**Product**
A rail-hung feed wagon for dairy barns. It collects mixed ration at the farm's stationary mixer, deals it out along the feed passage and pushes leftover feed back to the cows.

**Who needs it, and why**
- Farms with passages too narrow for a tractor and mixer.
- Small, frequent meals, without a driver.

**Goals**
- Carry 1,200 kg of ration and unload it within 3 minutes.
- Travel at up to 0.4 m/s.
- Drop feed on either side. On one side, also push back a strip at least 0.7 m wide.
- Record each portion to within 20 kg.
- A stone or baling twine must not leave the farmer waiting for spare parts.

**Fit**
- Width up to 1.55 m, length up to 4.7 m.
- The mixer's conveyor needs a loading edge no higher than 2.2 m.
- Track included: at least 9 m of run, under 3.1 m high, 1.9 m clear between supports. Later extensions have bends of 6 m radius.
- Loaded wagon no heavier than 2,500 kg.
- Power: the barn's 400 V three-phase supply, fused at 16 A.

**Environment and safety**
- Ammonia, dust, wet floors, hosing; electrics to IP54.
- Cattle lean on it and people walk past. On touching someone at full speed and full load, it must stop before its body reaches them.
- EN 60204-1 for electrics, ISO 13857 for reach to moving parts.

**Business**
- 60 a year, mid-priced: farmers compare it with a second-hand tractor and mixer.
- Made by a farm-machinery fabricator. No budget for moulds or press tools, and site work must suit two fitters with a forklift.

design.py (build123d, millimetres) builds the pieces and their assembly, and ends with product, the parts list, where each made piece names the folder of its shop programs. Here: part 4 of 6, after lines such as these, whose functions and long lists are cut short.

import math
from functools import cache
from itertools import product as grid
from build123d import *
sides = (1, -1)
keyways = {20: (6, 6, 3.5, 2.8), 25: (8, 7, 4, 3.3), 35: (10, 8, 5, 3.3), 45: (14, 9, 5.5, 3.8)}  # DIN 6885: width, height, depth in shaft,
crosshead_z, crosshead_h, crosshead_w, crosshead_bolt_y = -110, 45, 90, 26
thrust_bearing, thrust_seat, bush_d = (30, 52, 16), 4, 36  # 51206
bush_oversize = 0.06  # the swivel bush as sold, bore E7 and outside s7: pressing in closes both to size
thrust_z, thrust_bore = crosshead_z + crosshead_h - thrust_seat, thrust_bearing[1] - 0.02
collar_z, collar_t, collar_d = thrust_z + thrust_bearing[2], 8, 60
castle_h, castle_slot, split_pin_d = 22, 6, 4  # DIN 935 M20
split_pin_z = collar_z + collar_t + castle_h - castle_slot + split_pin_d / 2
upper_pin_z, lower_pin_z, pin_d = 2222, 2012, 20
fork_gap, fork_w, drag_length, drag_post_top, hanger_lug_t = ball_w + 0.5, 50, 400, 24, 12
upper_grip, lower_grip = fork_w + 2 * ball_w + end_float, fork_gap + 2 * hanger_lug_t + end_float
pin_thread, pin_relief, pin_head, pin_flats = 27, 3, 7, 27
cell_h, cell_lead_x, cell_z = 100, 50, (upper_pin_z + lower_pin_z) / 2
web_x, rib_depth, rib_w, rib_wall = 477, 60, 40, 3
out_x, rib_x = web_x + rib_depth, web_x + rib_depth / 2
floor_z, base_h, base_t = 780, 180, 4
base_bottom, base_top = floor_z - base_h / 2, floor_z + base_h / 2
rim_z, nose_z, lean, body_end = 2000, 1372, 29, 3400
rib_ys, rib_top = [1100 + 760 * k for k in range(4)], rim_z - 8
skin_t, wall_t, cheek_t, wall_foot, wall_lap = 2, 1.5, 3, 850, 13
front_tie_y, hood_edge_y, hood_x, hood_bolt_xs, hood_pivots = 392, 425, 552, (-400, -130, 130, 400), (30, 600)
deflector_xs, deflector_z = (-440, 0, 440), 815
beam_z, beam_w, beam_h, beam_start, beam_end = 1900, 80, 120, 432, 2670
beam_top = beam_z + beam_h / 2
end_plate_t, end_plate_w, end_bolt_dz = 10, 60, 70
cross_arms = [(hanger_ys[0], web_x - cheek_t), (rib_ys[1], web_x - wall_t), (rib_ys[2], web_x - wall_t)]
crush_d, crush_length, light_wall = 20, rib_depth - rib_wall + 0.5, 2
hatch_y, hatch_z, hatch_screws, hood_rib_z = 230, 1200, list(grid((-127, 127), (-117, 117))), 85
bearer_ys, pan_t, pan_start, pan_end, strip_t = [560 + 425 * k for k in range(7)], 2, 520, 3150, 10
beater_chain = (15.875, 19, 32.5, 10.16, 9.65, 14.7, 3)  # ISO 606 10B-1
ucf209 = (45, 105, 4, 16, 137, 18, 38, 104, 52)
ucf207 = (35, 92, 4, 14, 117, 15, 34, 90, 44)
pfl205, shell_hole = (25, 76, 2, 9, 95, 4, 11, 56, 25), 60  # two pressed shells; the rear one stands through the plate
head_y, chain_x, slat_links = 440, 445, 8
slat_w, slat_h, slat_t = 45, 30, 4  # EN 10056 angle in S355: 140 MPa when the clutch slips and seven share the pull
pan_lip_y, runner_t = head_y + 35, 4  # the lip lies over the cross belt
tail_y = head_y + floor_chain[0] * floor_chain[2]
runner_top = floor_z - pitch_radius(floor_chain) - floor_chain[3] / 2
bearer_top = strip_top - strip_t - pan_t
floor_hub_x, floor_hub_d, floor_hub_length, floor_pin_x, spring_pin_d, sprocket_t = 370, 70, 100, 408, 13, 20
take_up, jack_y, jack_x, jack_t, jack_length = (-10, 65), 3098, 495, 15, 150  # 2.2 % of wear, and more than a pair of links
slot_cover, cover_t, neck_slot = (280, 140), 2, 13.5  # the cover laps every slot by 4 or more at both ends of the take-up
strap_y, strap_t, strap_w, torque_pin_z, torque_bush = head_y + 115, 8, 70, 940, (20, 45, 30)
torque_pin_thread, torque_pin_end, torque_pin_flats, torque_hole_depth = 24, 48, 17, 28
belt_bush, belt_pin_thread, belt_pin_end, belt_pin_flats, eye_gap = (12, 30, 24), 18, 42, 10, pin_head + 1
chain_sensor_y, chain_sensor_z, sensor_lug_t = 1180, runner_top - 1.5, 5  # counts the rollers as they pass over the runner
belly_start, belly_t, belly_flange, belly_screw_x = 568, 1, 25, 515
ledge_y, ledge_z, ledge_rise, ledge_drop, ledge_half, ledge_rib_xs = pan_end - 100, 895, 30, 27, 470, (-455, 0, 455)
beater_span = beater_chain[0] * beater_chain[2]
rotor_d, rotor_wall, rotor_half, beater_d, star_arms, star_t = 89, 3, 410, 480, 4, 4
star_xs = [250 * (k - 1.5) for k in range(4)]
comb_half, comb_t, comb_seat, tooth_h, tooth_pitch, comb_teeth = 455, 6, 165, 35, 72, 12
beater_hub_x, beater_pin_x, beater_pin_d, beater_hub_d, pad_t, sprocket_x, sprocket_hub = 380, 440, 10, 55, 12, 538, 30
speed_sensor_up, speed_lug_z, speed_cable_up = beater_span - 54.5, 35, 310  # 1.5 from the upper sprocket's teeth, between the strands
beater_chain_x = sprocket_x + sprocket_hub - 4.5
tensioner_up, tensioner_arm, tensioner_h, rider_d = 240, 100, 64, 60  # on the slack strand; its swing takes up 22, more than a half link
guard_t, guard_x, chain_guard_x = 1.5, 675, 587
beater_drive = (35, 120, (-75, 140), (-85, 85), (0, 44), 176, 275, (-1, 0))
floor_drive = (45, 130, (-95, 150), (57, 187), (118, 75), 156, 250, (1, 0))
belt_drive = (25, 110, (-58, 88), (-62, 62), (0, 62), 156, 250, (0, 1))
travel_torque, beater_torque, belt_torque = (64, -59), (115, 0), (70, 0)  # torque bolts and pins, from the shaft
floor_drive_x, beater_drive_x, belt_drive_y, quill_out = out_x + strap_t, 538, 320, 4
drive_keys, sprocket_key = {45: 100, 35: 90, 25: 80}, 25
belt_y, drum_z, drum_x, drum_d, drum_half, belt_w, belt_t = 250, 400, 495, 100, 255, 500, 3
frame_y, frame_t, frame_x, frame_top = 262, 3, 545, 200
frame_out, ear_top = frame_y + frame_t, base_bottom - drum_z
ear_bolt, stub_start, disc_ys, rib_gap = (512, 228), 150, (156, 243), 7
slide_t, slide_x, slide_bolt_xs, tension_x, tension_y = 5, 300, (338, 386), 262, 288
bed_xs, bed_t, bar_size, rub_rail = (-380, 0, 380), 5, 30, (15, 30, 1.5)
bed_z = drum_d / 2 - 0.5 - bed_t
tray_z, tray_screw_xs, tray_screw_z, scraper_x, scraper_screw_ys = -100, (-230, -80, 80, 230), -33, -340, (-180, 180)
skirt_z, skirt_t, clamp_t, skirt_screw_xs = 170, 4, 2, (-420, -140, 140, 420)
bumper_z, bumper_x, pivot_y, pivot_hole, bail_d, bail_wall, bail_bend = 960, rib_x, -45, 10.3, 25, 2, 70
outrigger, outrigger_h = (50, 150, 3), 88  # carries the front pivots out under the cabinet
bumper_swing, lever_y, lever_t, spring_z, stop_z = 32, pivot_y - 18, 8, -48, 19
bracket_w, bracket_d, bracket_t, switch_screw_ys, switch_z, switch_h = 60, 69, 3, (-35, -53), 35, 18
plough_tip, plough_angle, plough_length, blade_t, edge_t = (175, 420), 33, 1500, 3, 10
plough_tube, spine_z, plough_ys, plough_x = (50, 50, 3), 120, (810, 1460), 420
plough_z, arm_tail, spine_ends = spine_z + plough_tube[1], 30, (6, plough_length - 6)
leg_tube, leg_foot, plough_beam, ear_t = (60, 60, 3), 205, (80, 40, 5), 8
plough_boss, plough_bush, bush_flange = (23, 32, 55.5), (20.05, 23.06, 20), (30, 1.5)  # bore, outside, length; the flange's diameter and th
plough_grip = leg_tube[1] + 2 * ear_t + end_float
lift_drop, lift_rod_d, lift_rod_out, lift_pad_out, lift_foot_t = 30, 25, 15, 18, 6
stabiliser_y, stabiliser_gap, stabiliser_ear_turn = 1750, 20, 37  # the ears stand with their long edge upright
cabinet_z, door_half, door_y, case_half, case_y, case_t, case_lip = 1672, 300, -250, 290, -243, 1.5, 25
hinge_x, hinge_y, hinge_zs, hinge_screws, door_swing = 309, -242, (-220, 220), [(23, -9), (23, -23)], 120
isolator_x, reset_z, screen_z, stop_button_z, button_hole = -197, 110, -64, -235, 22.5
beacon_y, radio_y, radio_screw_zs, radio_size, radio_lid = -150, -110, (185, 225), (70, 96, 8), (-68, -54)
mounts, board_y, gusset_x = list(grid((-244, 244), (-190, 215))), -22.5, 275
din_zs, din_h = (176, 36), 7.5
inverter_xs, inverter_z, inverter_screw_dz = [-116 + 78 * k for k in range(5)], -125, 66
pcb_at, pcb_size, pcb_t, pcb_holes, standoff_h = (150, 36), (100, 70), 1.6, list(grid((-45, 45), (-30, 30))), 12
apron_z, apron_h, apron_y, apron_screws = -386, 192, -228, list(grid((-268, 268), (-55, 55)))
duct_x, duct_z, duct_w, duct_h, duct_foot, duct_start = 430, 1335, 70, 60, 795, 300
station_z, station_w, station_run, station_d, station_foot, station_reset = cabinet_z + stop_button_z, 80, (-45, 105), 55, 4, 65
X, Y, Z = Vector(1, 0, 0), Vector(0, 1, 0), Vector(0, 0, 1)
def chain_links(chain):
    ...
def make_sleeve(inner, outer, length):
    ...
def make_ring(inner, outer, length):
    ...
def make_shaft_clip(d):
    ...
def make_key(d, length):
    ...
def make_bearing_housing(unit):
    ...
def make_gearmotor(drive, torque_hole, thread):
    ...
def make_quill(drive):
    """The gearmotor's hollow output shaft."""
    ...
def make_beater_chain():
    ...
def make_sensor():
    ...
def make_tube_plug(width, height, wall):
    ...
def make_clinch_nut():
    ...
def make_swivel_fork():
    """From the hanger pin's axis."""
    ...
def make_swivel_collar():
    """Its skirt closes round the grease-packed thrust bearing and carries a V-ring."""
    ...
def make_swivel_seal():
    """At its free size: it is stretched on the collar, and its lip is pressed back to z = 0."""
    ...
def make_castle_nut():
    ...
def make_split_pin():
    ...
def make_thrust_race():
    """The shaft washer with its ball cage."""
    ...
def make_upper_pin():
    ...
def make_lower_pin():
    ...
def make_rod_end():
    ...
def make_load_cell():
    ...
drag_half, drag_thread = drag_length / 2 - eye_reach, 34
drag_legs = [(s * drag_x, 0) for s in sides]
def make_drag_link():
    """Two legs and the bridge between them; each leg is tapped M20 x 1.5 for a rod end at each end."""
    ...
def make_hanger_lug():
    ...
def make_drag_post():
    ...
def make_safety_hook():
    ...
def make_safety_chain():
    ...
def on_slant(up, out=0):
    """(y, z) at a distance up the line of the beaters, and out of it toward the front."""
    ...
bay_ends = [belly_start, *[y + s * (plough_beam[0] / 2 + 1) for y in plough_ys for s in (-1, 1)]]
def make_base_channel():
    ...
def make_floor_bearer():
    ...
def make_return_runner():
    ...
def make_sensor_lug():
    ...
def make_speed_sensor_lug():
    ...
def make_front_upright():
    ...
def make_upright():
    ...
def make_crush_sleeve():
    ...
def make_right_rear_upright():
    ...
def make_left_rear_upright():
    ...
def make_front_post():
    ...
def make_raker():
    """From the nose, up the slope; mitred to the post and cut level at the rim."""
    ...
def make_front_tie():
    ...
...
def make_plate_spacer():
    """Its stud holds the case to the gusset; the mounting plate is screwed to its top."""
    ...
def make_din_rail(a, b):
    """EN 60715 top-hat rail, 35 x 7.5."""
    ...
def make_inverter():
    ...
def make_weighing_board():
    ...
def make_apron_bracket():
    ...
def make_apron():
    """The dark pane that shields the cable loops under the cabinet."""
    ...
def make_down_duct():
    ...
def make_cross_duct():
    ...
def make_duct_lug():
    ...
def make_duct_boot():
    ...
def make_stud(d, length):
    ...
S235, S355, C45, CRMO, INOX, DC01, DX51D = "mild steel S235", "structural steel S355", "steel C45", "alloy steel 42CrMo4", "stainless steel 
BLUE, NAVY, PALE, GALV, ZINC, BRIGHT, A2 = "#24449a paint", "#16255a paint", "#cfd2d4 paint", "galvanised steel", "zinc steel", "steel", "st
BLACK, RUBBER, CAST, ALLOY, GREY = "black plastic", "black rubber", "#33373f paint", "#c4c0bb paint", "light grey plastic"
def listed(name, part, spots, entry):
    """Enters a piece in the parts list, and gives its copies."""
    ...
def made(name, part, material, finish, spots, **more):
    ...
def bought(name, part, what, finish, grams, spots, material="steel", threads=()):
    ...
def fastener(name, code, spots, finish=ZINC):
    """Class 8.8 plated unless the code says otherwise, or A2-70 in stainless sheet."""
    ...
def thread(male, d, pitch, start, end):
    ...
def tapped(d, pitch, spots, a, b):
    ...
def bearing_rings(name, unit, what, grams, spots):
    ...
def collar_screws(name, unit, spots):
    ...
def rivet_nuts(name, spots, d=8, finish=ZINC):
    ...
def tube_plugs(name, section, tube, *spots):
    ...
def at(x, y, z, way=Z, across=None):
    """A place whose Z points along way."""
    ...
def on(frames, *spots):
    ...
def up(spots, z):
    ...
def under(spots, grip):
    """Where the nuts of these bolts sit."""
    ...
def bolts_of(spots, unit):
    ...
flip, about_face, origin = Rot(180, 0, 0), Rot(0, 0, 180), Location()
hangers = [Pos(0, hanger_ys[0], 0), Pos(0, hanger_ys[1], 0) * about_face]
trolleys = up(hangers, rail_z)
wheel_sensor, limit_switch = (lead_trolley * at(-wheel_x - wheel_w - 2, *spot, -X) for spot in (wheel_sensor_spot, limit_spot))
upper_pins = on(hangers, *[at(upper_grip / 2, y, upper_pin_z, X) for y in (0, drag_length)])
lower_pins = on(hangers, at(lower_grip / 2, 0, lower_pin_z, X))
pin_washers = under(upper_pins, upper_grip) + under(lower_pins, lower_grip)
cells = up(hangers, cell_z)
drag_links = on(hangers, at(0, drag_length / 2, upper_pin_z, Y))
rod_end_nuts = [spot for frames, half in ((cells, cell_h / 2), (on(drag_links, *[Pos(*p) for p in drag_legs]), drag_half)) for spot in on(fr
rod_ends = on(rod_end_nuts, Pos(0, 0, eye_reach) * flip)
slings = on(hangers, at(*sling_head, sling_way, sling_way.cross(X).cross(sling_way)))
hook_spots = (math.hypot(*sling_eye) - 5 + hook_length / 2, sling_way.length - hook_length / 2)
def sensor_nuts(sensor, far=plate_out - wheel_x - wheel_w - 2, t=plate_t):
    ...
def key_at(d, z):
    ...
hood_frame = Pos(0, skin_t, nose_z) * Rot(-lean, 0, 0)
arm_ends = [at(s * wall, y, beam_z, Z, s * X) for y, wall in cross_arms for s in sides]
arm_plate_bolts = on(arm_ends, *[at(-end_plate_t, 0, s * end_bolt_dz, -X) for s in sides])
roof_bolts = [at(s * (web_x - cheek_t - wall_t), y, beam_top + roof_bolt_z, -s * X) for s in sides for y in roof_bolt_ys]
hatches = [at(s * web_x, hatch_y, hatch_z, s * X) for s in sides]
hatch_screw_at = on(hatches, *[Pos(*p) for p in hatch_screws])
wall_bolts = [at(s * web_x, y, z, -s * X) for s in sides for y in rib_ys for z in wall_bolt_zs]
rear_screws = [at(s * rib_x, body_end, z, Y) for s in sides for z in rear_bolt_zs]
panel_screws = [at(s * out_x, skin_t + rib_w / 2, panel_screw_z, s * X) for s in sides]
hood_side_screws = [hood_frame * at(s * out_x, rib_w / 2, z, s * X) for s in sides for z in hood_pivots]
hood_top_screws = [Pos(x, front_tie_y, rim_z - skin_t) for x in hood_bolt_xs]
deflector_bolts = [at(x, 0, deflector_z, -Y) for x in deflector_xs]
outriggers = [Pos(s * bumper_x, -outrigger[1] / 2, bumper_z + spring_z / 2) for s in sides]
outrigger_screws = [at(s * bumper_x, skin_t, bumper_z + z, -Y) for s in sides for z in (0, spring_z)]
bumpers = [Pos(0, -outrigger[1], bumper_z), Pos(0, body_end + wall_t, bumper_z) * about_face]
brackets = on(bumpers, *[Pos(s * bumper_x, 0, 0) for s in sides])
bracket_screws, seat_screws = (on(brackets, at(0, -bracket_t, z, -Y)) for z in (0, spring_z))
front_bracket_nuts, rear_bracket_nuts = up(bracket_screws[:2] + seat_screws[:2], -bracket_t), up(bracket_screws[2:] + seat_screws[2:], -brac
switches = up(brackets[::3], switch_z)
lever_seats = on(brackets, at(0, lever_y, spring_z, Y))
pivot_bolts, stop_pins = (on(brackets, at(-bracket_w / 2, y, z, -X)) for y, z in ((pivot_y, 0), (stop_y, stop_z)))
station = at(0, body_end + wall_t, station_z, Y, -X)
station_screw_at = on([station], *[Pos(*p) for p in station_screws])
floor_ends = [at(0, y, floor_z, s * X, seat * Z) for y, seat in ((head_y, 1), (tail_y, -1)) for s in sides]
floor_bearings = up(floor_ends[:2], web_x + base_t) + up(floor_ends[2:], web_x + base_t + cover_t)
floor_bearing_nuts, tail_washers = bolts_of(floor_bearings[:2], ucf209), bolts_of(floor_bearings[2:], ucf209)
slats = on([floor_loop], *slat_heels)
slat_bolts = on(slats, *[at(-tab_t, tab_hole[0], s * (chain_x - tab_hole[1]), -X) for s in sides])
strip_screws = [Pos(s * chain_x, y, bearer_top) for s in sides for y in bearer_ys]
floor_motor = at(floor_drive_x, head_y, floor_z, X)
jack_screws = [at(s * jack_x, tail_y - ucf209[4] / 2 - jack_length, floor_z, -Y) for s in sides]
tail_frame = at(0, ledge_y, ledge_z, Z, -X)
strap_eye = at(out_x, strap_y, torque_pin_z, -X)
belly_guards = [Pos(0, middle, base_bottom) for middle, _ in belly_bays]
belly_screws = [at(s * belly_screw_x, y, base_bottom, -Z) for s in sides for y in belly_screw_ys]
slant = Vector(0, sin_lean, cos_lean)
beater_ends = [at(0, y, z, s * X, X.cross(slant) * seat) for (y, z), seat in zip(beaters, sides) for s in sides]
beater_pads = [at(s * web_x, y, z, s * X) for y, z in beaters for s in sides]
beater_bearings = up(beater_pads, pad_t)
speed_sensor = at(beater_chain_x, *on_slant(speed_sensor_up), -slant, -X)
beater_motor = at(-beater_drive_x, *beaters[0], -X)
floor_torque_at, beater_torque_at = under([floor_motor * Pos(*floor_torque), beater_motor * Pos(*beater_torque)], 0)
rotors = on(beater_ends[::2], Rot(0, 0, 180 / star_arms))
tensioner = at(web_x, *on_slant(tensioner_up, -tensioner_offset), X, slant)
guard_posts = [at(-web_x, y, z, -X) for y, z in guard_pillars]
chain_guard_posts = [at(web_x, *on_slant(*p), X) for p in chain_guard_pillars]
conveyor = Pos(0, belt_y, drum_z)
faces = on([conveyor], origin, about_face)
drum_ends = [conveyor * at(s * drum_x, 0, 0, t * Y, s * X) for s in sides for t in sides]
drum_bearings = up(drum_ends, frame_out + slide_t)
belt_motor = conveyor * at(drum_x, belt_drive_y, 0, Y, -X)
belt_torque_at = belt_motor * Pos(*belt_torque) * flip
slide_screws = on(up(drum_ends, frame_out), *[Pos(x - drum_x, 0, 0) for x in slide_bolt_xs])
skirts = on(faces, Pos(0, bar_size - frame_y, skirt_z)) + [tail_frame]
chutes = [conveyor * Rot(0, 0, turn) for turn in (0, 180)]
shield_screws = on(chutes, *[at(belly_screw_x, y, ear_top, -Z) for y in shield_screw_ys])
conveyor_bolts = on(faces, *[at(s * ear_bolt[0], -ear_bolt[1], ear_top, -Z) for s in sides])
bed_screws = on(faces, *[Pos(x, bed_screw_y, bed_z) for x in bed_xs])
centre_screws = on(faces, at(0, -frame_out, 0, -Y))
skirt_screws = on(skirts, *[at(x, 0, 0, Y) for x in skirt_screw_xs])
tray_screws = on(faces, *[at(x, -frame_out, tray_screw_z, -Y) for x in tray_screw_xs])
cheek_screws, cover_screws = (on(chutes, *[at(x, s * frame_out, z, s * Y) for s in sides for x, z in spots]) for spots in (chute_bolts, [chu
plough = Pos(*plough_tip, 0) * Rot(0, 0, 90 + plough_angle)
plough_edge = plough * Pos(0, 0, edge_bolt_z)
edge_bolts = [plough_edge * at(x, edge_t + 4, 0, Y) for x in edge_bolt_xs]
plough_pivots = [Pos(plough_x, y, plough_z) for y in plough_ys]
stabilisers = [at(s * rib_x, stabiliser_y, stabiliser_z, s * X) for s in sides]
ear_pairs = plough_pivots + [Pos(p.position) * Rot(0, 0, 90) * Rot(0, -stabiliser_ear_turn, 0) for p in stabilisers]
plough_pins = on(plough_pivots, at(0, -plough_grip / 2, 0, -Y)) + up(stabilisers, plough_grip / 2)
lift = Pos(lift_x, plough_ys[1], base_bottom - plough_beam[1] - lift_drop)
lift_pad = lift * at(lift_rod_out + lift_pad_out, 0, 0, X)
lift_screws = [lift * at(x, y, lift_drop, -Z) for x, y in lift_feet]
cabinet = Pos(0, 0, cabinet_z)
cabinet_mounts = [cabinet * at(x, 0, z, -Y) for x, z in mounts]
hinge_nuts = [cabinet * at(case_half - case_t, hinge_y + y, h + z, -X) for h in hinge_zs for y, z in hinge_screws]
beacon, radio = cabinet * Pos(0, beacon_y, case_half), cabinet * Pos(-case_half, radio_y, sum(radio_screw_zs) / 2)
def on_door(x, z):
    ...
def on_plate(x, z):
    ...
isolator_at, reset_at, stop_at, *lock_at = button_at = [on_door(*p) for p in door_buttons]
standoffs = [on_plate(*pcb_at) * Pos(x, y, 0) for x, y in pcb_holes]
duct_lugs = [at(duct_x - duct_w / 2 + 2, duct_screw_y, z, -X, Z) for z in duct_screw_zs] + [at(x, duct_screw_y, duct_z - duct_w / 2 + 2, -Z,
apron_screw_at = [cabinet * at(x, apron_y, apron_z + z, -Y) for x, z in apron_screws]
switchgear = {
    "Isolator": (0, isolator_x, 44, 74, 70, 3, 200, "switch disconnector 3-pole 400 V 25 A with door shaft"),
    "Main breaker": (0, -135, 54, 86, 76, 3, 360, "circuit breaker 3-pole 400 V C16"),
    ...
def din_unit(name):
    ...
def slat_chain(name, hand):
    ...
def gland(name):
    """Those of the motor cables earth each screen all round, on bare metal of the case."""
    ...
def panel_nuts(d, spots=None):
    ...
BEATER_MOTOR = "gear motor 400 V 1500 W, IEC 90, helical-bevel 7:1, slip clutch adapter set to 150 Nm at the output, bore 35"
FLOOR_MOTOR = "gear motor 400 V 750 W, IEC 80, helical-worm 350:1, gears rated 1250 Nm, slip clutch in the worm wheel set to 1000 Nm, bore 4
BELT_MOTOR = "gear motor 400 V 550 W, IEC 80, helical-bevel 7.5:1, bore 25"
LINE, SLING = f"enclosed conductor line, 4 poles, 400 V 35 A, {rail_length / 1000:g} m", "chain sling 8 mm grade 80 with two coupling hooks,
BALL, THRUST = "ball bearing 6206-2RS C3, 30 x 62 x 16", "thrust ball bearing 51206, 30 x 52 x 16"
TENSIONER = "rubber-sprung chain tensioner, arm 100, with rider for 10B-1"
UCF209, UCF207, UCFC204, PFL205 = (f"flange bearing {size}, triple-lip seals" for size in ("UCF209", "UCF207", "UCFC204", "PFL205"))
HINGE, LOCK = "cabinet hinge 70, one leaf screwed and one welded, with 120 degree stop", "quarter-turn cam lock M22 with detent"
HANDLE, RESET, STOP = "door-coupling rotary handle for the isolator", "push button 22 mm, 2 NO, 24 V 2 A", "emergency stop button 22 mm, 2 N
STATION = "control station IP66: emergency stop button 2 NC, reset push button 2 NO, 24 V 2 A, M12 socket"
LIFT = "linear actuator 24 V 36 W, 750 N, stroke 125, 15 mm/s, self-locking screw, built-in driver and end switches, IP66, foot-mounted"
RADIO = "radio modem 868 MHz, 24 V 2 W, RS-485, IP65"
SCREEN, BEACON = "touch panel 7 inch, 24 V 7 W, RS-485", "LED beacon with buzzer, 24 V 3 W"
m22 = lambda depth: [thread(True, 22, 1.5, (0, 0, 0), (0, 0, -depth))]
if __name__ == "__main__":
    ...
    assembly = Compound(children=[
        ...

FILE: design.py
        *bought("Limit sensor", make_sensor(), "inductive safety sensor M12, two OSSD outputs, off within 6 mm of a flag, 24 V 0.5 W", "nickel", 40, limit_switch, "brass C360", [thread(True, 12, 1, (0, 0, 0), (0, 0, 60))]),  # Limit sensor
        *fastener("Limit sensor nut", "ISO4035 M12x1", sensor_nuts(limit_switch)),  # Limit sensor nut

        *bought("Swivel bush", make_sleeve(thrust_bearing[0] + bush_oversize, bush_d + bush_oversize, 40), "bronze bush 30 x 36 x 40, bore E7, outside s7", "bronze", 100, up(trolleys, crosshead_z), "sintered bronze"),  # Swivel bush
        *bought("Thrust bearing seat", make_ring(thrust_bearing[0] + 2, thrust_bearing[1], 5), THRUST, BRIGHT, 50, up(trolleys, thrust_z)),  # Thrust bearing seat
        *bought("Thrust bearing race", make_thrust_race(), THRUST, BRIGHT, 90, up(trolleys, thrust_z)),  # Thrust bearing race
        *made("Swivel fork", make_swivel_fork(), CRMO, ZINC, up(hangers, upper_pin_z)),  # Swivel fork
        *made("Swivel collar", make_swivel_collar(), C45, ZINC, up(trolleys, collar_z)),  # Swivel collar
        *bought("Swivel seal", make_swivel_seal(), "V-ring seal V-60A", RUBBER, 5, up(trolleys, crosshead_z + crosshead_h), "rubber NBR"),  # Swivel seal
        *bought("Swivel nut", make_castle_nut(), "castle nut DIN 935 M20, class 8", ZINC, 75, up(trolleys, collar_z + collar_t), threads=tapped(20, 2.5, [(0, 0)], 0, castle_h)),  # Swivel nut
        *bought("Split pin", make_split_pin(), "split pin ISO 1234 4 x 40", ZINC, 4, on(trolleys, at(0, 0, split_pin_z, -Y))),  # Split pin
        *bought("Load cell", make_load_cell(), "S-type tension load cell 2 t, 350 ohm, IP68, M20 x 1.5", "stainless steel", 1500, cells, INOX,
                [thread(False, 20, 1.5, (0, 0, s * cell_h / 2), (0, 0, s * 24)) for s in sides]),  # Load cell
        *bought("Rod end", make_rod_end(), "spherical rod end M20 x 1.5, bore 20", ZINC, 340, rod_ends, threads=[thread(True, 20, 1.5, (0, 0, 32), (0, 0, 78))]),  # Rod end
        *fastener("Rod end nut", "ISO4035 M20x1.5", rod_end_nuts),  # Rod end nut
        *made("Upper pin", make_upper_pin(), CRMO, ZINC, upper_pins, threads=[thread(True, 16, 2, (0, 0, -upper_grip - pin_relief), (0, 0, -upper_grip - pin_thread))]),  # Upper pin
        *made("Lower pin", make_lower_pin(), CRMO, ZINC, lower_pins, threads=[thread(True, 16, 2, (0, 0, -lower_grip - pin_relief), (0, 0, -lower_grip - pin_thread))]),  # Lower pin
        *fastener("Pin washer", "ISO7089 M16", pin_washers),  # Pin washer
        *fastener("Pin nut", "ISO10511 M16", up(pin_washers, 3)),  # Pin nut
        *made("Drag link", make_drag_link(), S355, ZINC, drag_links, threads=[t for s in sides for t in tapped(20, 1.5, drag_legs, s * drag_half, s * (drag_half - drag_thread + 3))]),  # Drag link
        *bought("Safety hook", make_safety_hook(), SLING, "#e08a1e paint", 200, on(slings, *[Pos(0, 0, z) for z in hook_spots])),  # Safety hook
        *bought("Safety chain", make_safety_chain(), SLING, ZINC, 240, up(slings, sum(hook_spots) / 2)),  # Safety chain

        *made("Base channel", make_base_channel(), S235, BLUE, [at(s * web_x, 0, floor_z, s * Z, s * X) for s in sides]),  # Base channel
        *made("Floor bearer", make_floor_bearer(), S235, BLUE, [Pos(0, y, bearer_top - rib_depth / 2) for y in bearer_ys]),  # Floor bearer
        *made("Return runner", make_return_runner(), S235, BLUE, [at(s * (web_x - 20), 0, runner_top - runner_t / 2, s * Z, s * X) for s in sides]),  # Return runner
        *made("Sensor lug", make_sensor_lug(), S235, BLUE, Pos(chain_x, chain_sensor_y, base_bottom)),  # Sensor lug
        *made("Front upright", make_front_upright(), S235, BLUE, [at(s * rib_x, rib_ys[0], 0, Z, s * X) for s in sides]),  # Front upright
        *made("Upright", make_upright(), S235, BLUE, [at(s * rib_x, y, 0, Z, s * X) for s in sides for y in rib_ys[1:-1]]),  # Upright
        *made("Right rear upright", make_right_rear_upright(), S235, BLUE, Pos(rib_x, rib_ys[-1], 0)),  # Right rear upright
        *made("Left rear upright", make_left_rear_upright(), S235, BLUE, Pos(-rib_x, rib_ys[-1], 0)),  # Left rear upright
        *made("Front post", make_front_post(), S235, BLUE, [Pos(s * rib_x, skin_t + rib_w / 2, 0) for s in sides]),  # Front post
        *made("Raker", make_raker(), S235, BLUE, [hood_frame * Pos(s * rib_x, rib_w / 2, 0) for s in sides]),  # Raker
        *made("Right cheek", make_right_cheek(), S355, BLUE, Pos(web_x, 0, 0)),  # Right cheek
        *made("Left cheek", make_left_cheek(), S355, BLUE, Pos(-web_x, 0, 0)),  # Left cheek
        *made("Front tie", make_front_tie(), S235, BLUE, Pos(0, front_tie_y, rim_z - skin_t - rib_w / 2)),  # Front tie
        *made("Bearing pad", make_bearing_pad(), S235, BLUE, beater_pads),  # Bearing pad
        *made("Torque strap", make_torque_strap(), S235, BLUE, Pos(out_x, strap_y, 0)),  # Torque strap
        *made("Strap eye", make_strap_eye(), S235, BLUE, strap_eye),  # Strap eye
        *made("Jack lug", make_jack_lug(), S235, BLUE, [at(s * jack_x, jack_y, floor_z, s * Z, s * X) for s in sides]),  # Jack lug
        *made("Speed sensor lug", make_speed_sensor_lug(), S235, BLUE, up([speed_sensor], speed_lug_z)),  # Speed sensor lug
        *made("Beater torque eye", make_beater_torque_eye(), S235, BLUE, up([beater_torque_at], eye_gap)),  # Beater torque eye
        *made("Guard pillar", make_guard_pillar(), S235, BLUE, guard_posts),  # Guard pillar
        *made("Chain guard pillar", make_chain_guard_pillar(), S235, BLUE, chain_guard_posts),  # Chain guard pillar
        *made("Plough beam", make_plough_beam(), S355, BLUE, [Pos(0, y, base_bottom - plough_beam[1] / 2) for y in (*plough_ys, stabiliser_y)]),  # Plough beam
        *made("Plough leg", make_plough_leg(), S355, BLUE, [Pos(rib_x, y, 0) for y in plough_ys] + [Pos(s * rib_x, stabiliser_y, 0) for s in sides]),  # Plough leg
        *made("Plough ear", make_plough_ear(), S355, BLUE, on(ear_pairs, *[Pos(0, s * (leg_tube[1] + ear_t) / 2, 0) for s in sides])),  # Plough ear
        *rivet_nuts("Frame rivet nut", strip_screws + rear_screws + panel_screws + hood_side_screws + hood_top_screws + outrigger_screws + rear_bracket_nuts),  # Frame rivet nut
        *rivet_nuts("Base rivet nut", conveyor_bolts),  # Base rivet nut
        *rivet_nuts("Belly rivet nut", belly_screws + shield_screws + lift_screws, 6),  # Belly rivet nut
        *made("Front belly guard", make_front_belly_guard(), DX51D, GALV, belly_guards[0]),  # Front belly guard
        *made("Middle belly guard", make_middle_belly_guard(), DX51D, GALV, belly_guards[1]),  # Middle belly guard
        *made("Rear belly guard", make_rear_belly_guard(), DX51D, GALV, on(belly_guards[2:], origin, about_face)),  # Rear belly guard
        *fastener("Belly screw", "ISO7380 M6x16", [p * Pos(0, 0, guard_t if p.position.Y > bay_ends[-1] else belly_t) for p in belly_screws]),  # Belly screw
        *rivet_nuts("Wall rivet nut", wall_bolts),  # Wall rivet nut
        *made("Side wall", make_side_wall(), S235, BLUE, [at(s * web_x, wall_middle, 0, Z, s * X) for s in sides]),  # Side wall
        *fastener("Wall screw", "ISO7380 M8x16", up(wall_bolts, wall_t)),  # Wall screw
        *rivet_nuts("Hatch rivet nut", hatch_screw_at),  # Hatch rivet nut
        *made("Hatch cover", make_hatch_cover(), S235, BLUE, hatches),  # Hatch cover
        *fastener("Hatch screw", "ISO7380 M8x16", up(hatch_screw_at, guard_t)),  # Hatch screw
        *made("Top beam", make_top_beam(), S355, BLUE, Pos(0, 0, beam_z)),  # Top beam
        *made("Front arm", make_front_arm(), S355, BLUE, [at(0, cross_arms[0][0], beam_z, Z, s * X) for s in sides]),  # Front arm
        *made("Cross arm", make_cross_arm(), S355, BLUE, [at(0, y, beam_z, Z, s * X) for y, _ in cross_arms[1:] for s in sides]),  # Cross arm
        *made("Arm plate", make_arm_plate(), S355, BLUE, arm_ends),  # Arm plate
        *made("Hanger lug", make_hanger_lug(), S355, BLUE, on(hangers, *[Pos(s * (fork_gap + hanger_lug_t) / 2, 0, lower_pin_z) for s in sides])),  # Hanger lug
        *made("Drag post", make_drag_post(), S355, BLUE, on(hangers, Pos(0, drag_length, upper_pin_z))),  # Drag post
        *fastener("Cheek bolt", "ISO4017 M12x30", arm_plate_bolts[:4]),  # Cheek bolt
        *fastener("Rib bolt", "ISO4017 M12x90", arm_plate_bolts[4:]),  # Rib bolt
        *made("Crush sleeve", make_crush_sleeve(), S235, ZINC, under(arm_plate_bolts[4:], end_plate_t + wall_t + rib_wall)),  # Crush sleeve
        *fastener("Top beam nut", "ISO10511 M12", under(arm_plate_bolts[:4], end_plate_t + cheek_t) + under(arm_plate_bolts[4:], end_plate_t + wall_t + rib_wall + crush_length)),  # Top beam nut
        *made("Beater roof", make_beater_roof(), S235, BLUE, Pos(0, 0, beam_top)),  # Beater roof
        *fastener("Roof screw", "ISO7380 M8x16", roof_bolts),  # Roof screw
        *fastener("Roof nut", "ISO10511 M8", under(roof_bolts, wall_t + cheek_t)),  # Roof nut
        *made("Rear wall", make_rear_wall(), S235, BLUE, Pos(0, body_end, 0)),  # Rear wall
        *made("Front panel", make_front_panel(), S235, BLUE, origin),  # Front panel
        *made("Feed deflector", make_feed_deflector(), INOX, A2, Pos(0, skin_t, deflector_z)),  # Feed deflector
        *fastener("Deflector bolt", "ISO4017 M8x16", deflector_bolts),  # Deflector bolt
        *fastener("Deflector nut", "ISO10511 M8", under(deflector_bolts, 2 * skin_t)),  # Deflector nut
        *made("Hood", make_hood(), S235, BLUE, hood_frame),  # Hood
        *made("Hood rib", make_hood_rib(), S235, BLUE, up([hood_frame], hood_rib_z)),  # Hood rib
        *made("Chafe cap", make_chafe_cap(), INOX, A2, hood_frame),  # Chafe cap
        *made("Hood spacer", make_hood_spacer(), "acetal (POM)", BLACK, hood_side_screws),  # Hood spacer
        *fastener("Hood screw", "ISO7380 M8x30", up(hood_side_screws, hood_x - out_x)),  # Hood screw
        *fastener("Panel screw", "ISO7380 M8x16", up(rear_screws, wall_t) + up(panel_screws + hood_top_screws[2:], skin_t) + up(hood_top_screws[:2], skin_t + guard_t)),  # Panel screw

        *made("Floor pan", make_floor_pan(), INOX, A2, Pos(0, 0, bearer_top)),  # Floor pan
        *made("Wear strip", make_wear_strip(), "HDPE", "white plastic", [Pos(s * chain_x, 0, bearer_top + pan_t) for s in sides]),  # Wear strip
        *fastener("Strip screw", "ISO10642 M8x25", up(strip_screws, pan_t + strip_t), A2),  # Strip screw
        *made("Floor shaft tube", make_floor_shaft_tube(), S355, NAVY, up(floor_ends[::2], -floor_hub_x)),  # Floor shaft tube
        *made("Floor hub", make_floor_hub(), S355, NAVY, up(floor_ends, floor_hub_x)),  # Floor hub
        *made("Floor sprocket", make_floor_sprocket(), S355, NAVY, up(floor_ends, chain_x)),  # Floor sprocket
        *made("Floor drive stub", make_floor_drive_stub(), C45, "blackened steel", up(floor_ends[:1], floor_hub_x)),  # Floor drive stub
        *made("Floor stub", make_floor_stub(), C45, "blackened steel", up(floor_ends[1:], floor_hub_x)),  # Floor stub
        *bought("Spring pin", make_sleeve(8, spring_pin_d, floor_hub_d), "spring pin ISO 8752 13 x 70", "blackened steel", 42, on(floor_ends, at(0, -floor_hub_d / 2, floor_pin_x, Y)), "spring steel"),  # Spring pin
        *bought("Floor bearing", make_bearing_housing(ucf209), UCF209, NAVY, 1900, floor_bearings, "cast iron"),  # Floor bearing
        *bearing_rings("Floor bearing ring", ucf209, UCF209, 400, floor_bearings),  # Floor bearing ring
        *collar_screws("Floor collar screw", ucf209, floor_bearings),  # Floor collar screw
        *fastener("Floor bearing bolt", "ISO4017 M14x45", under(floor_bearing_nuts, ucf209[5] + base_t)),  # Floor bearing bolt
        *fastener("Floor bearing nut", "ISO10511 M14", floor_bearing_nuts),  # Floor bearing nut
        *made("Slot cover", make_slot_cover(), DX51D, GALV, [at(s * (web_x + base_t), tail_y, floor_z, s * X) for s in sides]),  # Slot cover
        *bought("Tail bearing bolt", make_tail_bolt(), f"cup head square neck bolt ISO 8678 M12 x {tail_bolt_length}, class 8.8", ZINC, 58, under(tail_washers, ucf209[5] + cover_t + base_t),
                threads=[thread(True, 12, 1.75, (0, 0, 30 - tail_bolt_length), (0, 0, -tail_bolt_length))]),  # Tail bearing bolt
        *fastener("Tail bearing washer", "ISO7089 M12", tail_washers),  # Tail bearing washer
        *fastener("Tail bearing nut", "ISO10511 M12", up(tail_washers, 2.5)),  # Tail bearing nut
        *fastener("Jack screw", f"ISO4017 M12x{jack_length}", jack_screws),  # Jack screw
        *fastener("Jack nut", "ISO4032 M12", [at(s * jack_x, jack_y, floor_z, -Y, Z) for s in sides]),  # Jack nut
        *slat_chain("Right floor chain", -1),  # Right floor chain
        *slat_chain("Left floor chain", 1),  # Left floor chain
        *made("Slat", make_slat(), S355, ZINC, slats),  # Slat
        *fastener("Slat screw", "ISO7380 M8x20", slat_bolts),  # Slat screw
        *fastener("Slat nut", "ISO10511 M8", under(slat_bolts, slat_t + tab_t)),  # Slat nut
        *bought("Floor reducer", make_floor_reducer(), FLOOR_MOTOR, CAST, 15000, floor_motor, "cast iron"),  # Floor reducer
        *bought("Floor motor", make_floor_motor(), FLOOR_MOTOR, ALLOY, 17000, floor_motor, "aluminium A380", tapped(16, 2, [floor_torque], 0, torque_hole_depth)),  # Floor motor
        *bought("Floor hollow shaft", make_floor_quill(), FLOOR_MOTOR, BRIGHT, 2400, up(floor_ends[:1], floor_drive_x)),  # Floor hollow shaft
        *bought("Floor key", make_key(45, drive_keys[45]), "key DIN 6885 A 14 x 9 x 100", BRIGHT, 95, floor_ends[0] * key_at(45, floor_drive_x + floor_drive[1] / 2)),  # Floor key
        *bought("Floor circlip", make_shaft_clip(45), "circlip DIN 471 45 x 1.75", "blackened steel", 8, up(floor_ends[:1], floor_drive_x + floor_drive[1] + quill_out), "spring steel"),  # Floor circlip
        *made("Torque pin", make_torque_pin(), CRMO, ZINC, [floor_torque_at, beater_torque_at], threads=[thread(True, 16, 2, (0, 0, -pin_relief), (0, 0, -torque_pin_thread))]),  # Torque pin
        *bought("Torque bush", make_sleeve(*torque_bush), "rubber-metal bush 20 x 45 x 30", RUBBER, 130, [strap_eye, *up([beater_torque_at], eye_gap)], "rubber NR"),  # Torque bush
        *made("Tail ledge", make_tail_ledge(), S235, BLUE, tail_frame),  # Tail ledge
        *made("Ledge rib", make_ledge_rib(), S235, BLUE, [tail_frame * Pos(x, 0, 0) for x in ledge_rib_xs]),  # Ledge rib
        *made("Tail skirt", make_tail_skirt(), "rubber NR", RUBBER, tail_frame),  # Tail skirt

        *made("Beater tube", make_beater_tube(), S355, NAVY, up(beater_ends[::2], -rotor_half)),  # Beater tube
        *made("Beater star", make_beater_star(), S355, NAVY, on(rotors, *[Pos(0, 0, x) for x in star_xs])),  # Beater star
        *made("Beater comb", make_beater_comb(), S355, NAVY, on(rotors, *[Rot(0, 0, 360 * k / star_arms) * Pos(0, comb_t / 2, 0) * Rot(180 * k, 0, 0) for k in range(star_arms)])),  # Beater comb
        *made("Beater hub", make_beater_hub(), S355, NAVY, up(beater_ends, beater_hub_x)),  # Beater hub
        *made("Wrap ring", make_wrap_ring(), S235, BLUE, under(beater_pads, cheek_t)),  # Wrap ring
        *made("Sprocket stub", make_sprocket_stub(), C45, "blackened steel", up(beater_ends[::2], beater_hub_x)),  # Sprocket stub
        *made("Beater drive stub", make_beater_drive_stub(), C45, "blackened steel", up(beater_ends[1:2], beater_hub_x)),  # Beater drive stub
        *made("Beater stub", make_beater_stub(), C45, "blackened steel", up(beater_ends[3:], beater_hub_x)),  # Beater stub
        *bought("Beater pin", make_sleeve(6.5, beater_pin_d, beater_hub_d), "spring pin ISO 8752 10 x 55", "blackened steel", 20, on(beater_ends, at(0, -beater_hub_d / 2, beater_pin_x, Y)), "spring steel"),  # Beater pin
        *bought("Beater bearing", make_bearing_housing(ucf207), UCF207, NAVY, 1250, beater_bearings, "cast iron"),  # Beater bearing
        *bearing_rings("Beater bearing ring", ucf207, UCF207, 280, beater_bearings),  # Beater bearing ring
        *collar_screws("Beater collar screw", ucf207, beater_bearings),  # Beater collar screw
        *fastener("Beater bearing screw", "ISO4017 M12x30", bolts_of(beater_bearings, ucf207)),  # Beater bearing screw
        *bought("Beater sprocket", make_beater_sprocket(), "sprocket 10B-1, 19 teeth, bore 35 with keyway", "blackened steel", 780, up(beater_ends[::2], sprocket_x), C45,
                [thread(False, 8, 1.25, (33, 0, set_screw_z), (20.8, 0, set_screw_z))]),  # Beater sprocket
        *bought("Sprocket key", make_key(35, sprocket_key), "key DIN 6885 A 10 x 8 x 25", BRIGHT, 14, on(beater_ends[::2], key_at(35, sprocket_x + sprocket_hub / 2))),  # Sprocket key
        *fastener("Sprocket set screw", "ISO4026 M8x12", up(on(beater_ends[::2], key_at(35, sprocket_x + set_screw_z)), keyways[35][1] + 12)),  # Sprocket set screw
        *bought("Beater chain", make_beater_chain(), f"roller chain 10B-1, {chain_links(beater_chain)} links", "blackened steel", 1270, at(beater_chain_x, *on_slant(beater_span / 2), X, slant)),  # Beater chain
        *bought("Chain tensioner", make_chain_tensioner(), TENSIONER, NAVY, 400, tensioner, threads=tapped(8, 1.25, [(0, 0)], 0, 22)),  # Chain tensioner
        *bought("Chain rider", make_chain_rider(), TENSIONER, "white plastic", 90, tensioner * Pos(-tensioner_arm, 0, 0), "acetal (POM)"),  # Chain rider
        *fastener("Tensioner screw", "ISO4017 M8x20", under([tensioner], cheek_t)),  # Tensioner screw
        *bought("Beater gearmotor", make_gearmotor(beater_drive, beater_torque, 16), BEATER_MOTOR, ALLOY, 28000, beater_motor, "aluminium A380", tapped(16, 2, [beater_torque], 0, torque_hole_depth)),  # Beater gearmotor
        *bought("Beater hollow shaft", make_quill(beater_drive), BEATER_MOTOR, BRIGHT, 1400, up(beater_ends[1:2], beater_drive_x)),  # Beater hollow shaft
        *bought("Beater key", make_key(35, drive_keys[35]), "key DIN 6885 A 10 x 8 x 90", BRIGHT, 55, beater_ends[1] * key_at(35, beater_drive_x + beater_drive[1] / 2)),  # Beater key
        *bought("Beater circlip", make_shaft_clip(35), "circlip DIN 471 35 x 1.5", "blackened steel", 4, up(beater_ends[1:2], beater_drive_x + beater_drive[1] + quill_out), "spring steel"),  # Beater circlip
        *bought("Speed sensor", make_sensor(), "gear tooth speed sensor M12, PNP, 24 V 0.3 W", "nickel", 40, speed_sensor, "brass C360", [thread(True, 12, 1, (0, 0, 0), (0, 0, 60))]),  # Speed sensor
        *fastener("Speed sensor nut", "ISO4035 M12x1", sensor_nuts(speed_sensor, speed_lug_z, sensor_lug_t)),  # Speed sensor nut

        *made("Chain guard", make_chain_guard(), S235, BLUE, at(chain_guard_x, *on_slant(beater_span / 2), -X, slant)),  # Chain guard
        *made("Guard face", make_guard_face(), INOX, A2, Pos(-guard_x, 0, 0)),  # Guard face
        *made("Guard rim", make_guard_rim(), INOX, A2, Pos(-guard_x, 0, 0)),  # Guard rim
        *fastener("Guard screw", "ISO7380 M8x16", up(guard_posts, guard_x - web_x) + up(chain_guard_posts, chain_guard_x - web_x)),  # Guard screw

        *made("Conveyor side", make_conveyor_side(), INOX, A2, on(faces, Pos(0, -frame_out, 0))),  # Conveyor side
        *made("Conveyor beam", make_conveyor_beam(), INOX, A2, on(faces, Pos(0, -frame_out, 0))),  # Conveyor beam
        *made("Rub rail", make_rub_rail(), INOX, A2, on(faces, Pos(0, -frame_out - 7.5, 76))),  # Rub rail
        *made("Bed bar", make_bed_bar(), INOX, A2, [conveyor * Pos(x, 0, bed_z - bar_size / 2) for x in bed_xs]),  # Bed bar
        *made("Skirt bar", make_skirt_bar(), INOX, A2, on(faces, Pos(0, bar_size / 2 - frame_y, skirt_z))),  # Skirt bar
        *made("Tension lug", make_tension_lug(), INOX, A2, on(drum_ends, Pos(tension_x - drum_x, 0, frame_out))),  # Tension lug
        *rivet_nuts("Conveyor rivet nut", slide_screws + centre_screws, 8, A2),  # Conveyor rivet nut
        *rivet_nuts("Side rivet nut", tray_screws + cheek_screws, 6, A2),  # Side rivet nut
        *rivet_nuts("Skirt rivet nut", skirt_screws, 6, A2),  # Skirt rivet nut
        *rivet_nuts("Chute rivet nut", cover_screws, 6, A2),  # Chute rivet nut
        *rivet_nuts("Bed rivet nut", bed_screws, 5, A2),  # Bed rivet nut
        *made("Slider bed", make_slider_bed(), "acetal (POM)", "white plastic", up(faces, bed_z)),  # Slider bed
        *fastener("Bed screw", "ISO10642 M5x16", up(bed_screws, bed_t), A2),  # Bed screw
        *made("Drum tube", make_drum_tube(), S355, ZINC, up(drum_ends[::2], -drum_half)),  # Drum tube
        *made("Drum disc", make_drum_disc(), S355, ZINC, on(drum_ends, *[Pos(0, 0, y) for y in disc_ys])),  # Drum disc
        *made("Drum drive stub", make_drum_drive_stub(), S355, ZINC, up(drum_ends[:1], stub_start)),  # Drum drive stub
        *made("Drum stub", make_drum_stub(), S355, ZINC, up(drum_ends[1:], stub_start)),  # Drum stub
        *made("Drum lagging", make_drum_lagging(), "rubber NR", RUBBER, up(drum_ends, rib_gap)),  # Drum lagging
        *bought("Cross belt", make_belt(), "conveyor belt 500 x 3, PVC on polyester, with tracking rib and flush spiral lacing", RUBBER, 4200, conveyor, "rubber"),  # Cross belt
        *made("Take-up plate", make_take_up_plate(), S235, BLUE, up(drum_ends, frame_out)),  # Take-up plate
        *fastener("Take-up screw", "ISO4017 M8x20", up(slide_screws, slide_t), A2),  # Take-up screw
        *fastener("Tension screw", "ISO4017 M8x55", on(drum_ends, at(slide_x - drum_x - 55, 0, tension_y, -X))),  # Tension screw
        *fastener("Tension nut", "ISO4032 M8", on(drum_ends, at(tension_x - drum_x, 0, tension_y, -X))),  # Tension nut
        *bought("Drum bearing", make_bearing_housing(pfl205), PFL205, BLUE, 220, drum_bearings),  # Drum bearing
        *bearing_rings("Drum bearing ring", pfl205, PFL205, 100, drum_bearings),  # Drum bearing ring
        *collar_screws("Drum collar screw", pfl205, drum_bearings),  # Drum collar screw
        *bought("Drum bearing stud", make_stud(8, 16), "weld stud ISO 13918 M8 x 16", BRIGHT, 6, up(bolts_of(drum_bearings, pfl205), -pfl205[5]), S235, [thread(True, 8, 1.25, (0, 0, 0), (0, 0, 16))]),  # Drum bearing stud
        *fastener("Drum bearing nut", "ISO10511 M8", bolts_of(drum_bearings, pfl205)),  # Drum bearing nut
        *bought("Bearing cap", make_bearing_cap(), "end cap for flange bearing 205", "#24449a plastic", 8, drum_bearings[1], "ABS"),  # Bearing cap
        *bought("Belt gearmotor", make_gearmotor(belt_drive, belt_torque, 12), BELT_MOTOR, ALLOY, 13500, belt_motor, "aluminium A380", tapped(12, 1.75, [belt_torque], 0, torque_hole_depth)),  # Belt gearmotor
        *bought("Belt hollow shaft", make_quill(belt_drive), BELT_MOTOR, BRIGHT, 1000, up(drum_ends[:1], belt_drive_y)),  # Belt hollow shaft
        *bought("Drum key", make_key(25, drive_keys[25]), "key DIN 6885 A 8 x 7 x 80", BRIGHT, 34, drum_ends[0] * key_at(25, belt_drive_y + belt_drive[1] / 2)),  # Drum key
        *bought("Drum circlip", make_shaft_clip(25), "circlip DIN 471 25 x 1.2", "blackened steel", 2, up(drum_ends[:1], belt_drive_y + belt_drive[1] + quill_out), "spring steel"),  # Drum circlip
        *made("Belt torque eye", make_belt_torque_eye(), S235, BLUE, up([belt_torque_at], eye_gap)),  # Belt torque eye
        *bought("Belt torque bush", make_sleeve(*belt_bush), "rubber-metal bush 12 x 30 x 24", RUBBER, 45, up([belt_torque_at], eye_gap), "rubber NR"),  # Belt torque bush
        *made("Belt torque pin", make_belt_torque_pin(), CRMO, ZINC, belt_torque_at, threads=[thread(True, 12, 1.75, (0, 0, -pin_relief), (0, 0, -belt_pin_thread))]),  # Belt torque pin
        *made("Belt skirt", make_belt_skirt(), "rubber NR", RUBBER, skirts[:2]),  # Belt skirt
        *made("Skirt strip", make_skirt_strip(), INOX, A2, on(skirts[::2], Pos(0, skirt_t, 0))),  # Skirt strip
        *made("Spill plate", make_spill_plate(), INOX, A2, skirts[1] * Pos(0, skirt_t, 0)),  # Spill plate
        *fastener("Skirt screw", "ISO7380 M6x20", up(skirt_screws, skirt_t + clamp_t), A2),  # Skirt screw
        *made("Belt tray", make_belt_tray(), INOX, A2, conveyor),  # Belt tray
        *made("Belt scraper", make_belt_scraper(), "acetal (POM)", "white plastic", conveyor * Pos(scraper_x, 0, tray_z + skin_t)),  # Belt scraper
        *fastener("Scraper screw", "ISO7380 M6x20", [conveyor * at(scraper_x, y, tray_z, -Z) for y in scraper_screw_ys], A2),  # Scraper screw
        *fastener("Tray screw", "ISO7380 M6x16", up(tray_screws, skin_t), A2),  # Tray screw
        *fastener("Centre screw", "ISO4017 M8x12", centre_screws, A2),  # Centre screw
        *made("Chute cheek", make_chute_cheek(), S235, BLUE, on(chutes, *[Pos(0, s * (frame_out + 1.5), 0) for s in sides])),  # Chute cheek
        *made("Chute cover", make_chute_cover(), INOX, A2, chutes),  # Chute cover
        *fastener("Chute screw", "ISO7380 M6x16", up(cheek_screws + cover_screws, frame_t), A2),  # Chute screw
        *made("Chute shield", make_chute_shield(), INOX, A2, chutes),  # Chute shield
        *fastener("Shield screw", "ISO7380 M6x16", up(shield_screws, guard_t), A2),  # Shield screw
        *fastener("Conveyor bolt", "ISO4017 M8x20", up(conveyor_bolts, frame_t)),  # Conveyor bolt

        *made("Bumper outrigger", make_bumper_outrigger(), S235, BLUE, outriggers),  # Bumper outrigger
        *rivet_nuts("Outrigger rivet nut", front_bracket_nuts),  # Outrigger rivet nut
        *fastener("Outrigger screw", "ISO7380 M8x20", up(outrigger_screws, skin_t + outrigger[2])),  # Outrigger screw
        *made("Bumper bail", make_bumper_bail(), S235, ZINC, bumpers),  # Bumper bail
        *made("Bumper lever", make_bumper_lever(), S355, ZINC, on(brackets, Pos(0, lever_y, 0))),  # Bumper lever
        *made("Bumper bracket", make_bumper_bracket(), S235, BLUE, brackets),  # Bumper bracket
        *fastener("Bracket screw", "ISO4017 M8x20", bracket_screws + up(seat_screws, seat_t)),  # Bracket screw
        *made("Spring seat", make_spring_seat(), S235, ZINC, seat_screws + lever_seats),  # Spring seat
        *fastener("Seat screw", "ISO7380 M8x10", up(lever_seats, seat_t)),  # Seat screw
        *made("Bumper spring", make_bumper_spring(), "spring steel", ZINC, seat_screws),  # Bumper spring
        *made("Pivot spacer", make_pivot_spacer(), "acetal (POM)", "#24449a plastic", on(brackets, *[at(s * (bracket_w / 2 - bracket_t), pivot_y, 0, -s * X) for s in sides])),  # Pivot spacer
        *fastener("Pivot bolt", "ISO4017 M10x75", pivot_bolts),  # Pivot bolt
        *fastener("Pivot nut", "ISO10511 M10", under(pivot_bolts, bracket_w)),  # Pivot nut
        *fastener("Bumper stop bolt", "ISO4017 M8x70", stop_pins),  # Bumper stop bolt
        *made("Stop sleeve", make_stop_sleeve(), S235, ZINC, under(stop_pins, bracket_t)),  # Stop sleeve
        *fastener("Bumper stop nut", "ISO10511 M8", under(stop_pins, bracket_w)),  # Bumper stop nut
        *bought("Bumper switch", make_bumper_switch(), "inductive safety sensor, flush in steel, 24 V 0.5 W, two OSSD outputs, on within 3.2 mm of its end face, off beyond 6", NAVY, 70, switches, "PBT-GF30",
                [thread(False, 4, 0.7, (bracket_w / 2 - bracket_t, y, 0), (bracket_w / 2 - bracket_t - 10, y, 0)) for y in switch_screw_ys]),  # Bumper switch
        *fastener("Switch screw", "ISO7045 M4x10", on(switches, *[at(bracket_w / 2, y, 0, X) for y in switch_screw_ys])),  # Switch screw
        *bought("Rear station", make_rear_station(), STATION, "#e6c019 plastic", 330, station, "PC"),  # Rear station
        *bought("Rear stop mushroom", make_stop_mushroom(), STATION, "#c0281e plastic", 15, up([station], station_d), "PA6"),  # Rear stop mushroom
        *bought("Rear reset cap", make_reset_cap(), STATION, "#2b5fa8 plastic", 2, station * Pos(0, station_reset, station_d), "PC"),  # Rear reset cap
        *rivet_nuts("Station rivet nut", station_screw_at, 5),  # Station rivet nut
        *fastener("Station screw", "ISO7380 M5x16", up(station_screw_at, station_foot)),  # Station screw

        *made("Plough blade", make_plough_blade(), S355, NAVY, plough),  # Plough blade
        *made("Plough spine", make_plough_spine(), S355, NAVY, plough * Pos(0, -blade_t - plough_tube[0] / 2, spine_z)),  # Plough spine
        *made("Spine gusset", make_spine_gusset(), S355, NAVY, [plough * Pos(x, -blade_t, 0) * Rot(0, 0, 90 - plough_angle) for x in spine_ends]),  # Spine gusset
        *made("Short plough arm", make_short_plough_arm(), S355, NAVY, plough_pivots[0]),  # Short plough arm
        *made("Long plough arm", make_long_plough_arm(), S355, NAVY, plough_pivots[1]),  # Long plough arm
        *bought("Plough arm cap", make_tube_plug(*plough_tube), "ribbed tube plug 50 x 50 x 3", BLACK, 14, on(plough_pivots, at(arm_tail, 0, 0, X)), "LDPE"),  # Plough arm cap
        *made("Plough boss", make_plough_boss(), S355, NAVY, on(plough_pivots, at(0, -plough_boss[2] / 2, 0, Y))),  # Plough boss
        *bought("Plough bush", make_plough_bush(), "flanged plain bush 20 x 23 x 21.5, dry-running", "dark grey plastic", 4, on(plough_pivots, *[at(0, s * plough_boss[2] / 2, 0, s * Y) for s in sides]), "PA6-GF30"),  # Plough bush
        *made("Plough lever", make_plough_lever(), S355, NAVY, plough_pivots[1]),  # Plough lever
        *made("Plough edge", make_plough_edge(), "rubber NR", RUBBER, plough_edge),  # Plough edge
        *made("Plough strip", make_plough_strip(), S235, NAVY, plough_edge * Pos(0, edge_t, 0)),  # Plough strip
        *fastener("Edge bolt", "ISO7380 M8x30", edge_bolts),  # Edge bolt
        *fastener("Edge nut", "ISO10511 M8", under(edge_bolts, edge_t + 4 + blade_t)),  # Edge nut
        *made("Plough pin", make_plough_pin(), CRMO, ZINC, plough_pins, threads=[thread(True, 16, 2, (0, 0, -plough_grip - pin_relief), (0, 0, -plough_grip - pin_thread))]),  # Plough pin
        *fastener("Plough washer", "ISO7089 M16", under(plough_pins, plough_grip)),  # Plough washer
        *fastener("Plough nut", "ISO10511 M16", under(plough_pins, plough_grip + 3)),  # Plough nut
        *bought("Stabiliser wheel", make_stabiliser_wheel(), "heavy-duty polyamide wheel 160 x 50, plain bore 20, hub 58, 750 kg", BLACK, 750, stabilisers, "PA6"),  # Stabiliser wheel
        *bought("Lift actuator", make_lift_actuator(), LIFT, ALLOY, 1900, lift, "aluminium A380"),  # Lift actuator
        *bought("Lift rod", make_lift_rod(), LIFT, A2, 350, lift, INOX, [thread(False, 12, 1.75, (lift_rod_out, 0, 0), (lift_rod_out - 35, 0, 0))]),  # Lift rod
        *fastener("Lift pad screw", "ISO4017 M12x45", [lift_pad]),  # Lift pad screw
        *fastener("Lift pad nut", "ISO4035 M12", up([lift_pad], -lift_pad_out)),  # Lift pad nut
        *fastener("Lift screw", "ISO4762 M6x20", up(lift_screws, lift_foot_t)),  # Lift screw

        *made("Right gusset", make_right_gusset(), S235, BLUE, origin),  # Right gusset
        *made("Left gusset", make_left_gusset(), S235, BLUE, origin),  # Left gusset
        *rivet_nuts("Gusset rivet nut", cabinet_mounts),  # Gusset rivet nut
        *made("Cabinet case", make_cabinet_case(), DC01, PALE, cabinet),  # Cabinet case
        *made("Cabinet roof", make_cabinet_roof(), DC01, PALE, cabinet),  # Cabinet roof
        *made("Cabinet floor", make_cabinet_floor(), DC01, PALE, cabinet),  # Cabinet floor
        *made("Apron bracket", make_apron_bracket(), DC01, PALE, [cabinet * at(0, 0, apron_z, s * Z, s * X) for s in sides]),  # Apron bracket
        *made("Apron", make_apron(), "PC", "#4b4c48 plastic", cabinet * Pos(0, apron_y, apron_z)),  # Apron
        *rivet_nuts("Apron rivet nut", apron_screw_at, 5),  # Apron rivet nut
        *fastener("Apron screw", "ISO7380 M5x16", up(apron_screw_at, 4)),  # Apron screw
        *made("Cabinet door", make_cabinet_door(), DC01, PALE, cabinet * at(0, door_y, 0, Y)),  # Cabinet door
        *made("Door gasket", make_door_gasket(), "foam", RUBBER, cabinet * at(0, door_y + case_t, 0, Y)),  # Door gasket
        *bought("Hinge pin leaf", make_hinge_pin_leaf(), HINGE, PALE, 140, [cabinet * Pos(hinge_x, hinge_y, z) for z in hinge_zs], S235),  # Hinge pin leaf
        *bought("Hinge eye leaf", make_hinge_eye_leaf(), HINGE, PALE, 45, [cabinet * Pos(hinge_x, hinge_y, z) for z in hinge_zs], S235),  # Hinge eye leaf
        *fastener("Hinge screw", "ISO7380 M5x30", under(hinge_nuts, hinge_x + 3 + case_t - case_half)),  # Hinge screw
        *listed("Hinge nut", make_clinch_nut(), hinge_nuts, {"bought": "CLINCH M5"}),  # Hinge nut
        *bought("Lock housing", make_lock_housing(), LOCK, PALE, 40, lock_at, "zinc", m22(lock_depth - 0.1)),  # Lock housing
        *bought("Lock spindle", make_lock_spindle(), LOCK, ZINC, 12, lock_at, threads=tapped(5, 0.8, [(0, 0)], 0.2 - lock_depth - cam_t, -1)),  # Lock spindle
        *bought("Lock cam", make_lock_cam(), "cam tongue, 8 mm square hole", ZINC, 14, lock_at),  # Lock cam
        *fastener("Cam screw", "ISO7380 M5x10", under(lock_at, lock_depth + cam_t)),  # Cam screw
        *bought("Isolator plate", make_isolator_plate(), HANDLE, GREY, 40, isolator_at, "PA6", m22(12)),  # Isolator plate
        *bought("Isolator knob", make_isolator_knob(), HANDLE, BLACK, 50, isolator_at, "PA6"),  # Isolator knob
        *bought("Isolator shaft", make_ring(2, 6, board_y - door_y - switchgear["Isolator"][4] - 4), switchgear["Isolator"][7], ZINC, 35, up([on_plate(isolator_x, din_zs[0])], switchgear["Isolator"][4])),  # Isolator shaft
        *bought("Reset button", make_reset_collar(), RESET, GREY, 35, reset_at, "PA6", m22(45)),  # Reset button
        *bought("Reset cap", make_reset_cap(), RESET, "#2b5fa8 plastic", 2, reset_at, "PC"),  # Reset cap
        *bought("Stop button", make_stop_collar(), STOP, "#e6c019 plastic", 60, stop_at, "PA6", m22(45)),  # Stop button
        *bought("Stop mushroom", make_stop_mushroom(), STOP, "#c0281e plastic", 15, stop_at, "PA6"),  # Stop mushroom
        *bought("Touch panel", make_touch_panel(), SCREEN, "#85888a plastic", 520, on_door(0, screen_z), "PC-ABS", tapped(4, 0.7, screen_screws, 0, 8)),  # Touch panel
        *bought("Touch glass", make_touch_glass(), SCREEN, "#d9dbd0 plastic", 60, on_door(0, screen_z), "PC"),  # Touch glass
        *fastener("Touch panel screw", "ISO7045 M4x8", under([on_door(x, screen_z + z) for x, z in screen_screws], case_t)),  # Touch panel screw
        *bought("Beacon base", make_beacon_base(), BEACON, BLACK, 160, beacon, "PC-ABS", m22(12) + [thread(True, 62, 1.5, (0, 0, 101), (0, 0, 109))]),  # Beacon base
        *bought("Beacon lens", make_beacon_lens(), BEACON, "#f7e11e plastic", 50, beacon, "PC", tapped(62, 1.5, [(0, 0)], 101, 110)),  # Beacon lens
        *panel_nuts(22, button_at + [beacon]),  # Panel nut M22
        *bought("Radio", make_radio(), RADIO, BLACK, 220, radio, "PC-ABS",
                [thread(False, 4, 0.7, (0, 0, z - sum(radio_screw_zs) / 2), (-10, 0, z - sum(radio_screw_zs) / 2)) for z in radio_screw_zs]),  # Radio
        *bought("Radio lid", make_radio_lid(), RADIO, GREY, 40, radio, "PC-ABS"),  # Radio lid
        *fastener("Radio screw", "ISO7045 M4x10", [cabinet * at(case_t - case_half, radio_y, z, X) for z in radio_screw_zs]),  # Radio screw
        *gland("Supply"),  # Supply gland
        *gland("Upper motor"),  # Upper motor gland
        *gland("Upper signal"),  # Upper signal gland
        *gland("Lower motor"),  # Lower motor gland
        *gland("Lower signal"),  # Lower signal gland
        *gland("Radio"),  # Radio gland
        *panel_nuts(16),  # Panel nut M16
        *panel_nuts(20),  # Panel nut M20
        *panel_nuts(25),  # Panel nut M25
        *panel_nuts(32),  # Panel nut M32
        *made("Mounting plate", make_mounting_plate(), DX51D, ZINC, cabinet * Pos(0, board_y, 0)),  # Mounting plate
        *rivet_nuts("Plate rivet nut", [on_plate(*p) for p in din_screws + inverter_screws], 4),  # Plate rivet nut
        *bought("Plate spacer", make_plate_spacer(), "hexagon spacer M8 x 18, male and female", ZINC, 21, up(cabinet_mounts, case_t),
                threads=[thread(True, 8, 1.25, (0, 0, 0), (0, 0, -14)), *tapped(8, 1.25, [(0, 0)], spacer_length, spacer_length - 12)]),  # Plate spacer
        *fastener("Cabinet screw", "ISO4017 M8x12", up(cabinet_mounts, -board_y)),  # Cabinet screw
        *bought("Power rail", make_din_rail(*din_rails[0]), "top-hat rail EN 60715 35 x 7.5, 444 long", ZINC, 150, on_plate(0, din_zs[0])),  # Power rail
        *bought("Control rail", make_din_rail(*din_rails[1]), "top-hat rail EN 60715 35 x 7.5, 292 long", ZINC, 100, on_plate(0, din_zs[1])),  # Control rail
        *fastener("Rail screw", "ISO7045 M4x12", up([on_plate(*p) for p in din_screws], 1)),  # Rail screw
        *din_unit("Isolator"),  # Isolator
        *din_unit("Main breaker"),  # Main breaker
        *din_unit("First contactor"),  # First contactor
        *din_unit("Second contactor"),  # Second contactor
        *din_unit("Power terminals"),  # Power terminals
        *din_unit("Control breaker"),  # Control breaker
        *din_unit("Power supply"),  # Power supply
        *din_unit("Safety relay"),  # Safety relay
        *din_unit("Controller"),  # Controller
        *din_unit("Control terminals"),  # Control terminals
        *bought("Inverter", make_inverter(), "frequency inverter 400 V 4.1 A, loop-through mains terminals, motor overload trip, current limit, safe torque off, sensorless safe speed limit and safe direction, brake relay, RS-485", "dark grey plastic", 1200, [on_plate(x, inverter_z) for x in inverter_xs], "PC-ABS V0"),  # Inverter
        *fastener("Inverter screw", "ISO7045 M4x16", up([on_plate(*p) for p in inverter_screws], 4)),  # Inverter screw
        *listed("Standoff", make_ring(3, 4.2, standoff_h), up(standoffs, -3), {"bought": f"STANDOFF M3x{standoff_h}"}),  # Standoff
        *made("Weighing board", make_weighing_board(), "FR4", "green plastic", up([on_plate(*pcb_at)], standoff_h - 3)),  # Weighing board
        *fastener("Board screw", "ISO7045 M3x6", up(standoffs, standoff_h - 3 + pcb_t)),  # Board screw
        *made("Down duct", make_down_duct(), "PVC", "#d5d3cd plastic", Pos(duct_x, -duct_h, duct_z)),  # Down duct
        *made("Cross duct", make_cross_duct(), "PVC", "#d5d3cd plastic", at(duct_x, -duct_h, duct_z, X, -Z)),  # Cross duct
        *made("Duct lug", make_duct_lug(), S235, BLUE, duct_lugs),  # Duct lug
        *fastener("Duct screw", "ISO7380 M5x6", up(duct_lugs, 2)),  # Duct screw
        *made("Duct boot", make_duct_boot(), S235, BLUE, origin),  # Duct boot
        *tube_plugs("Top beam plug", (beam_w, beam_h, 5), "Top beam", at(0, beam_start, 0, -Y), at(0, beam_end, 0, Y)),  # Top beam plug
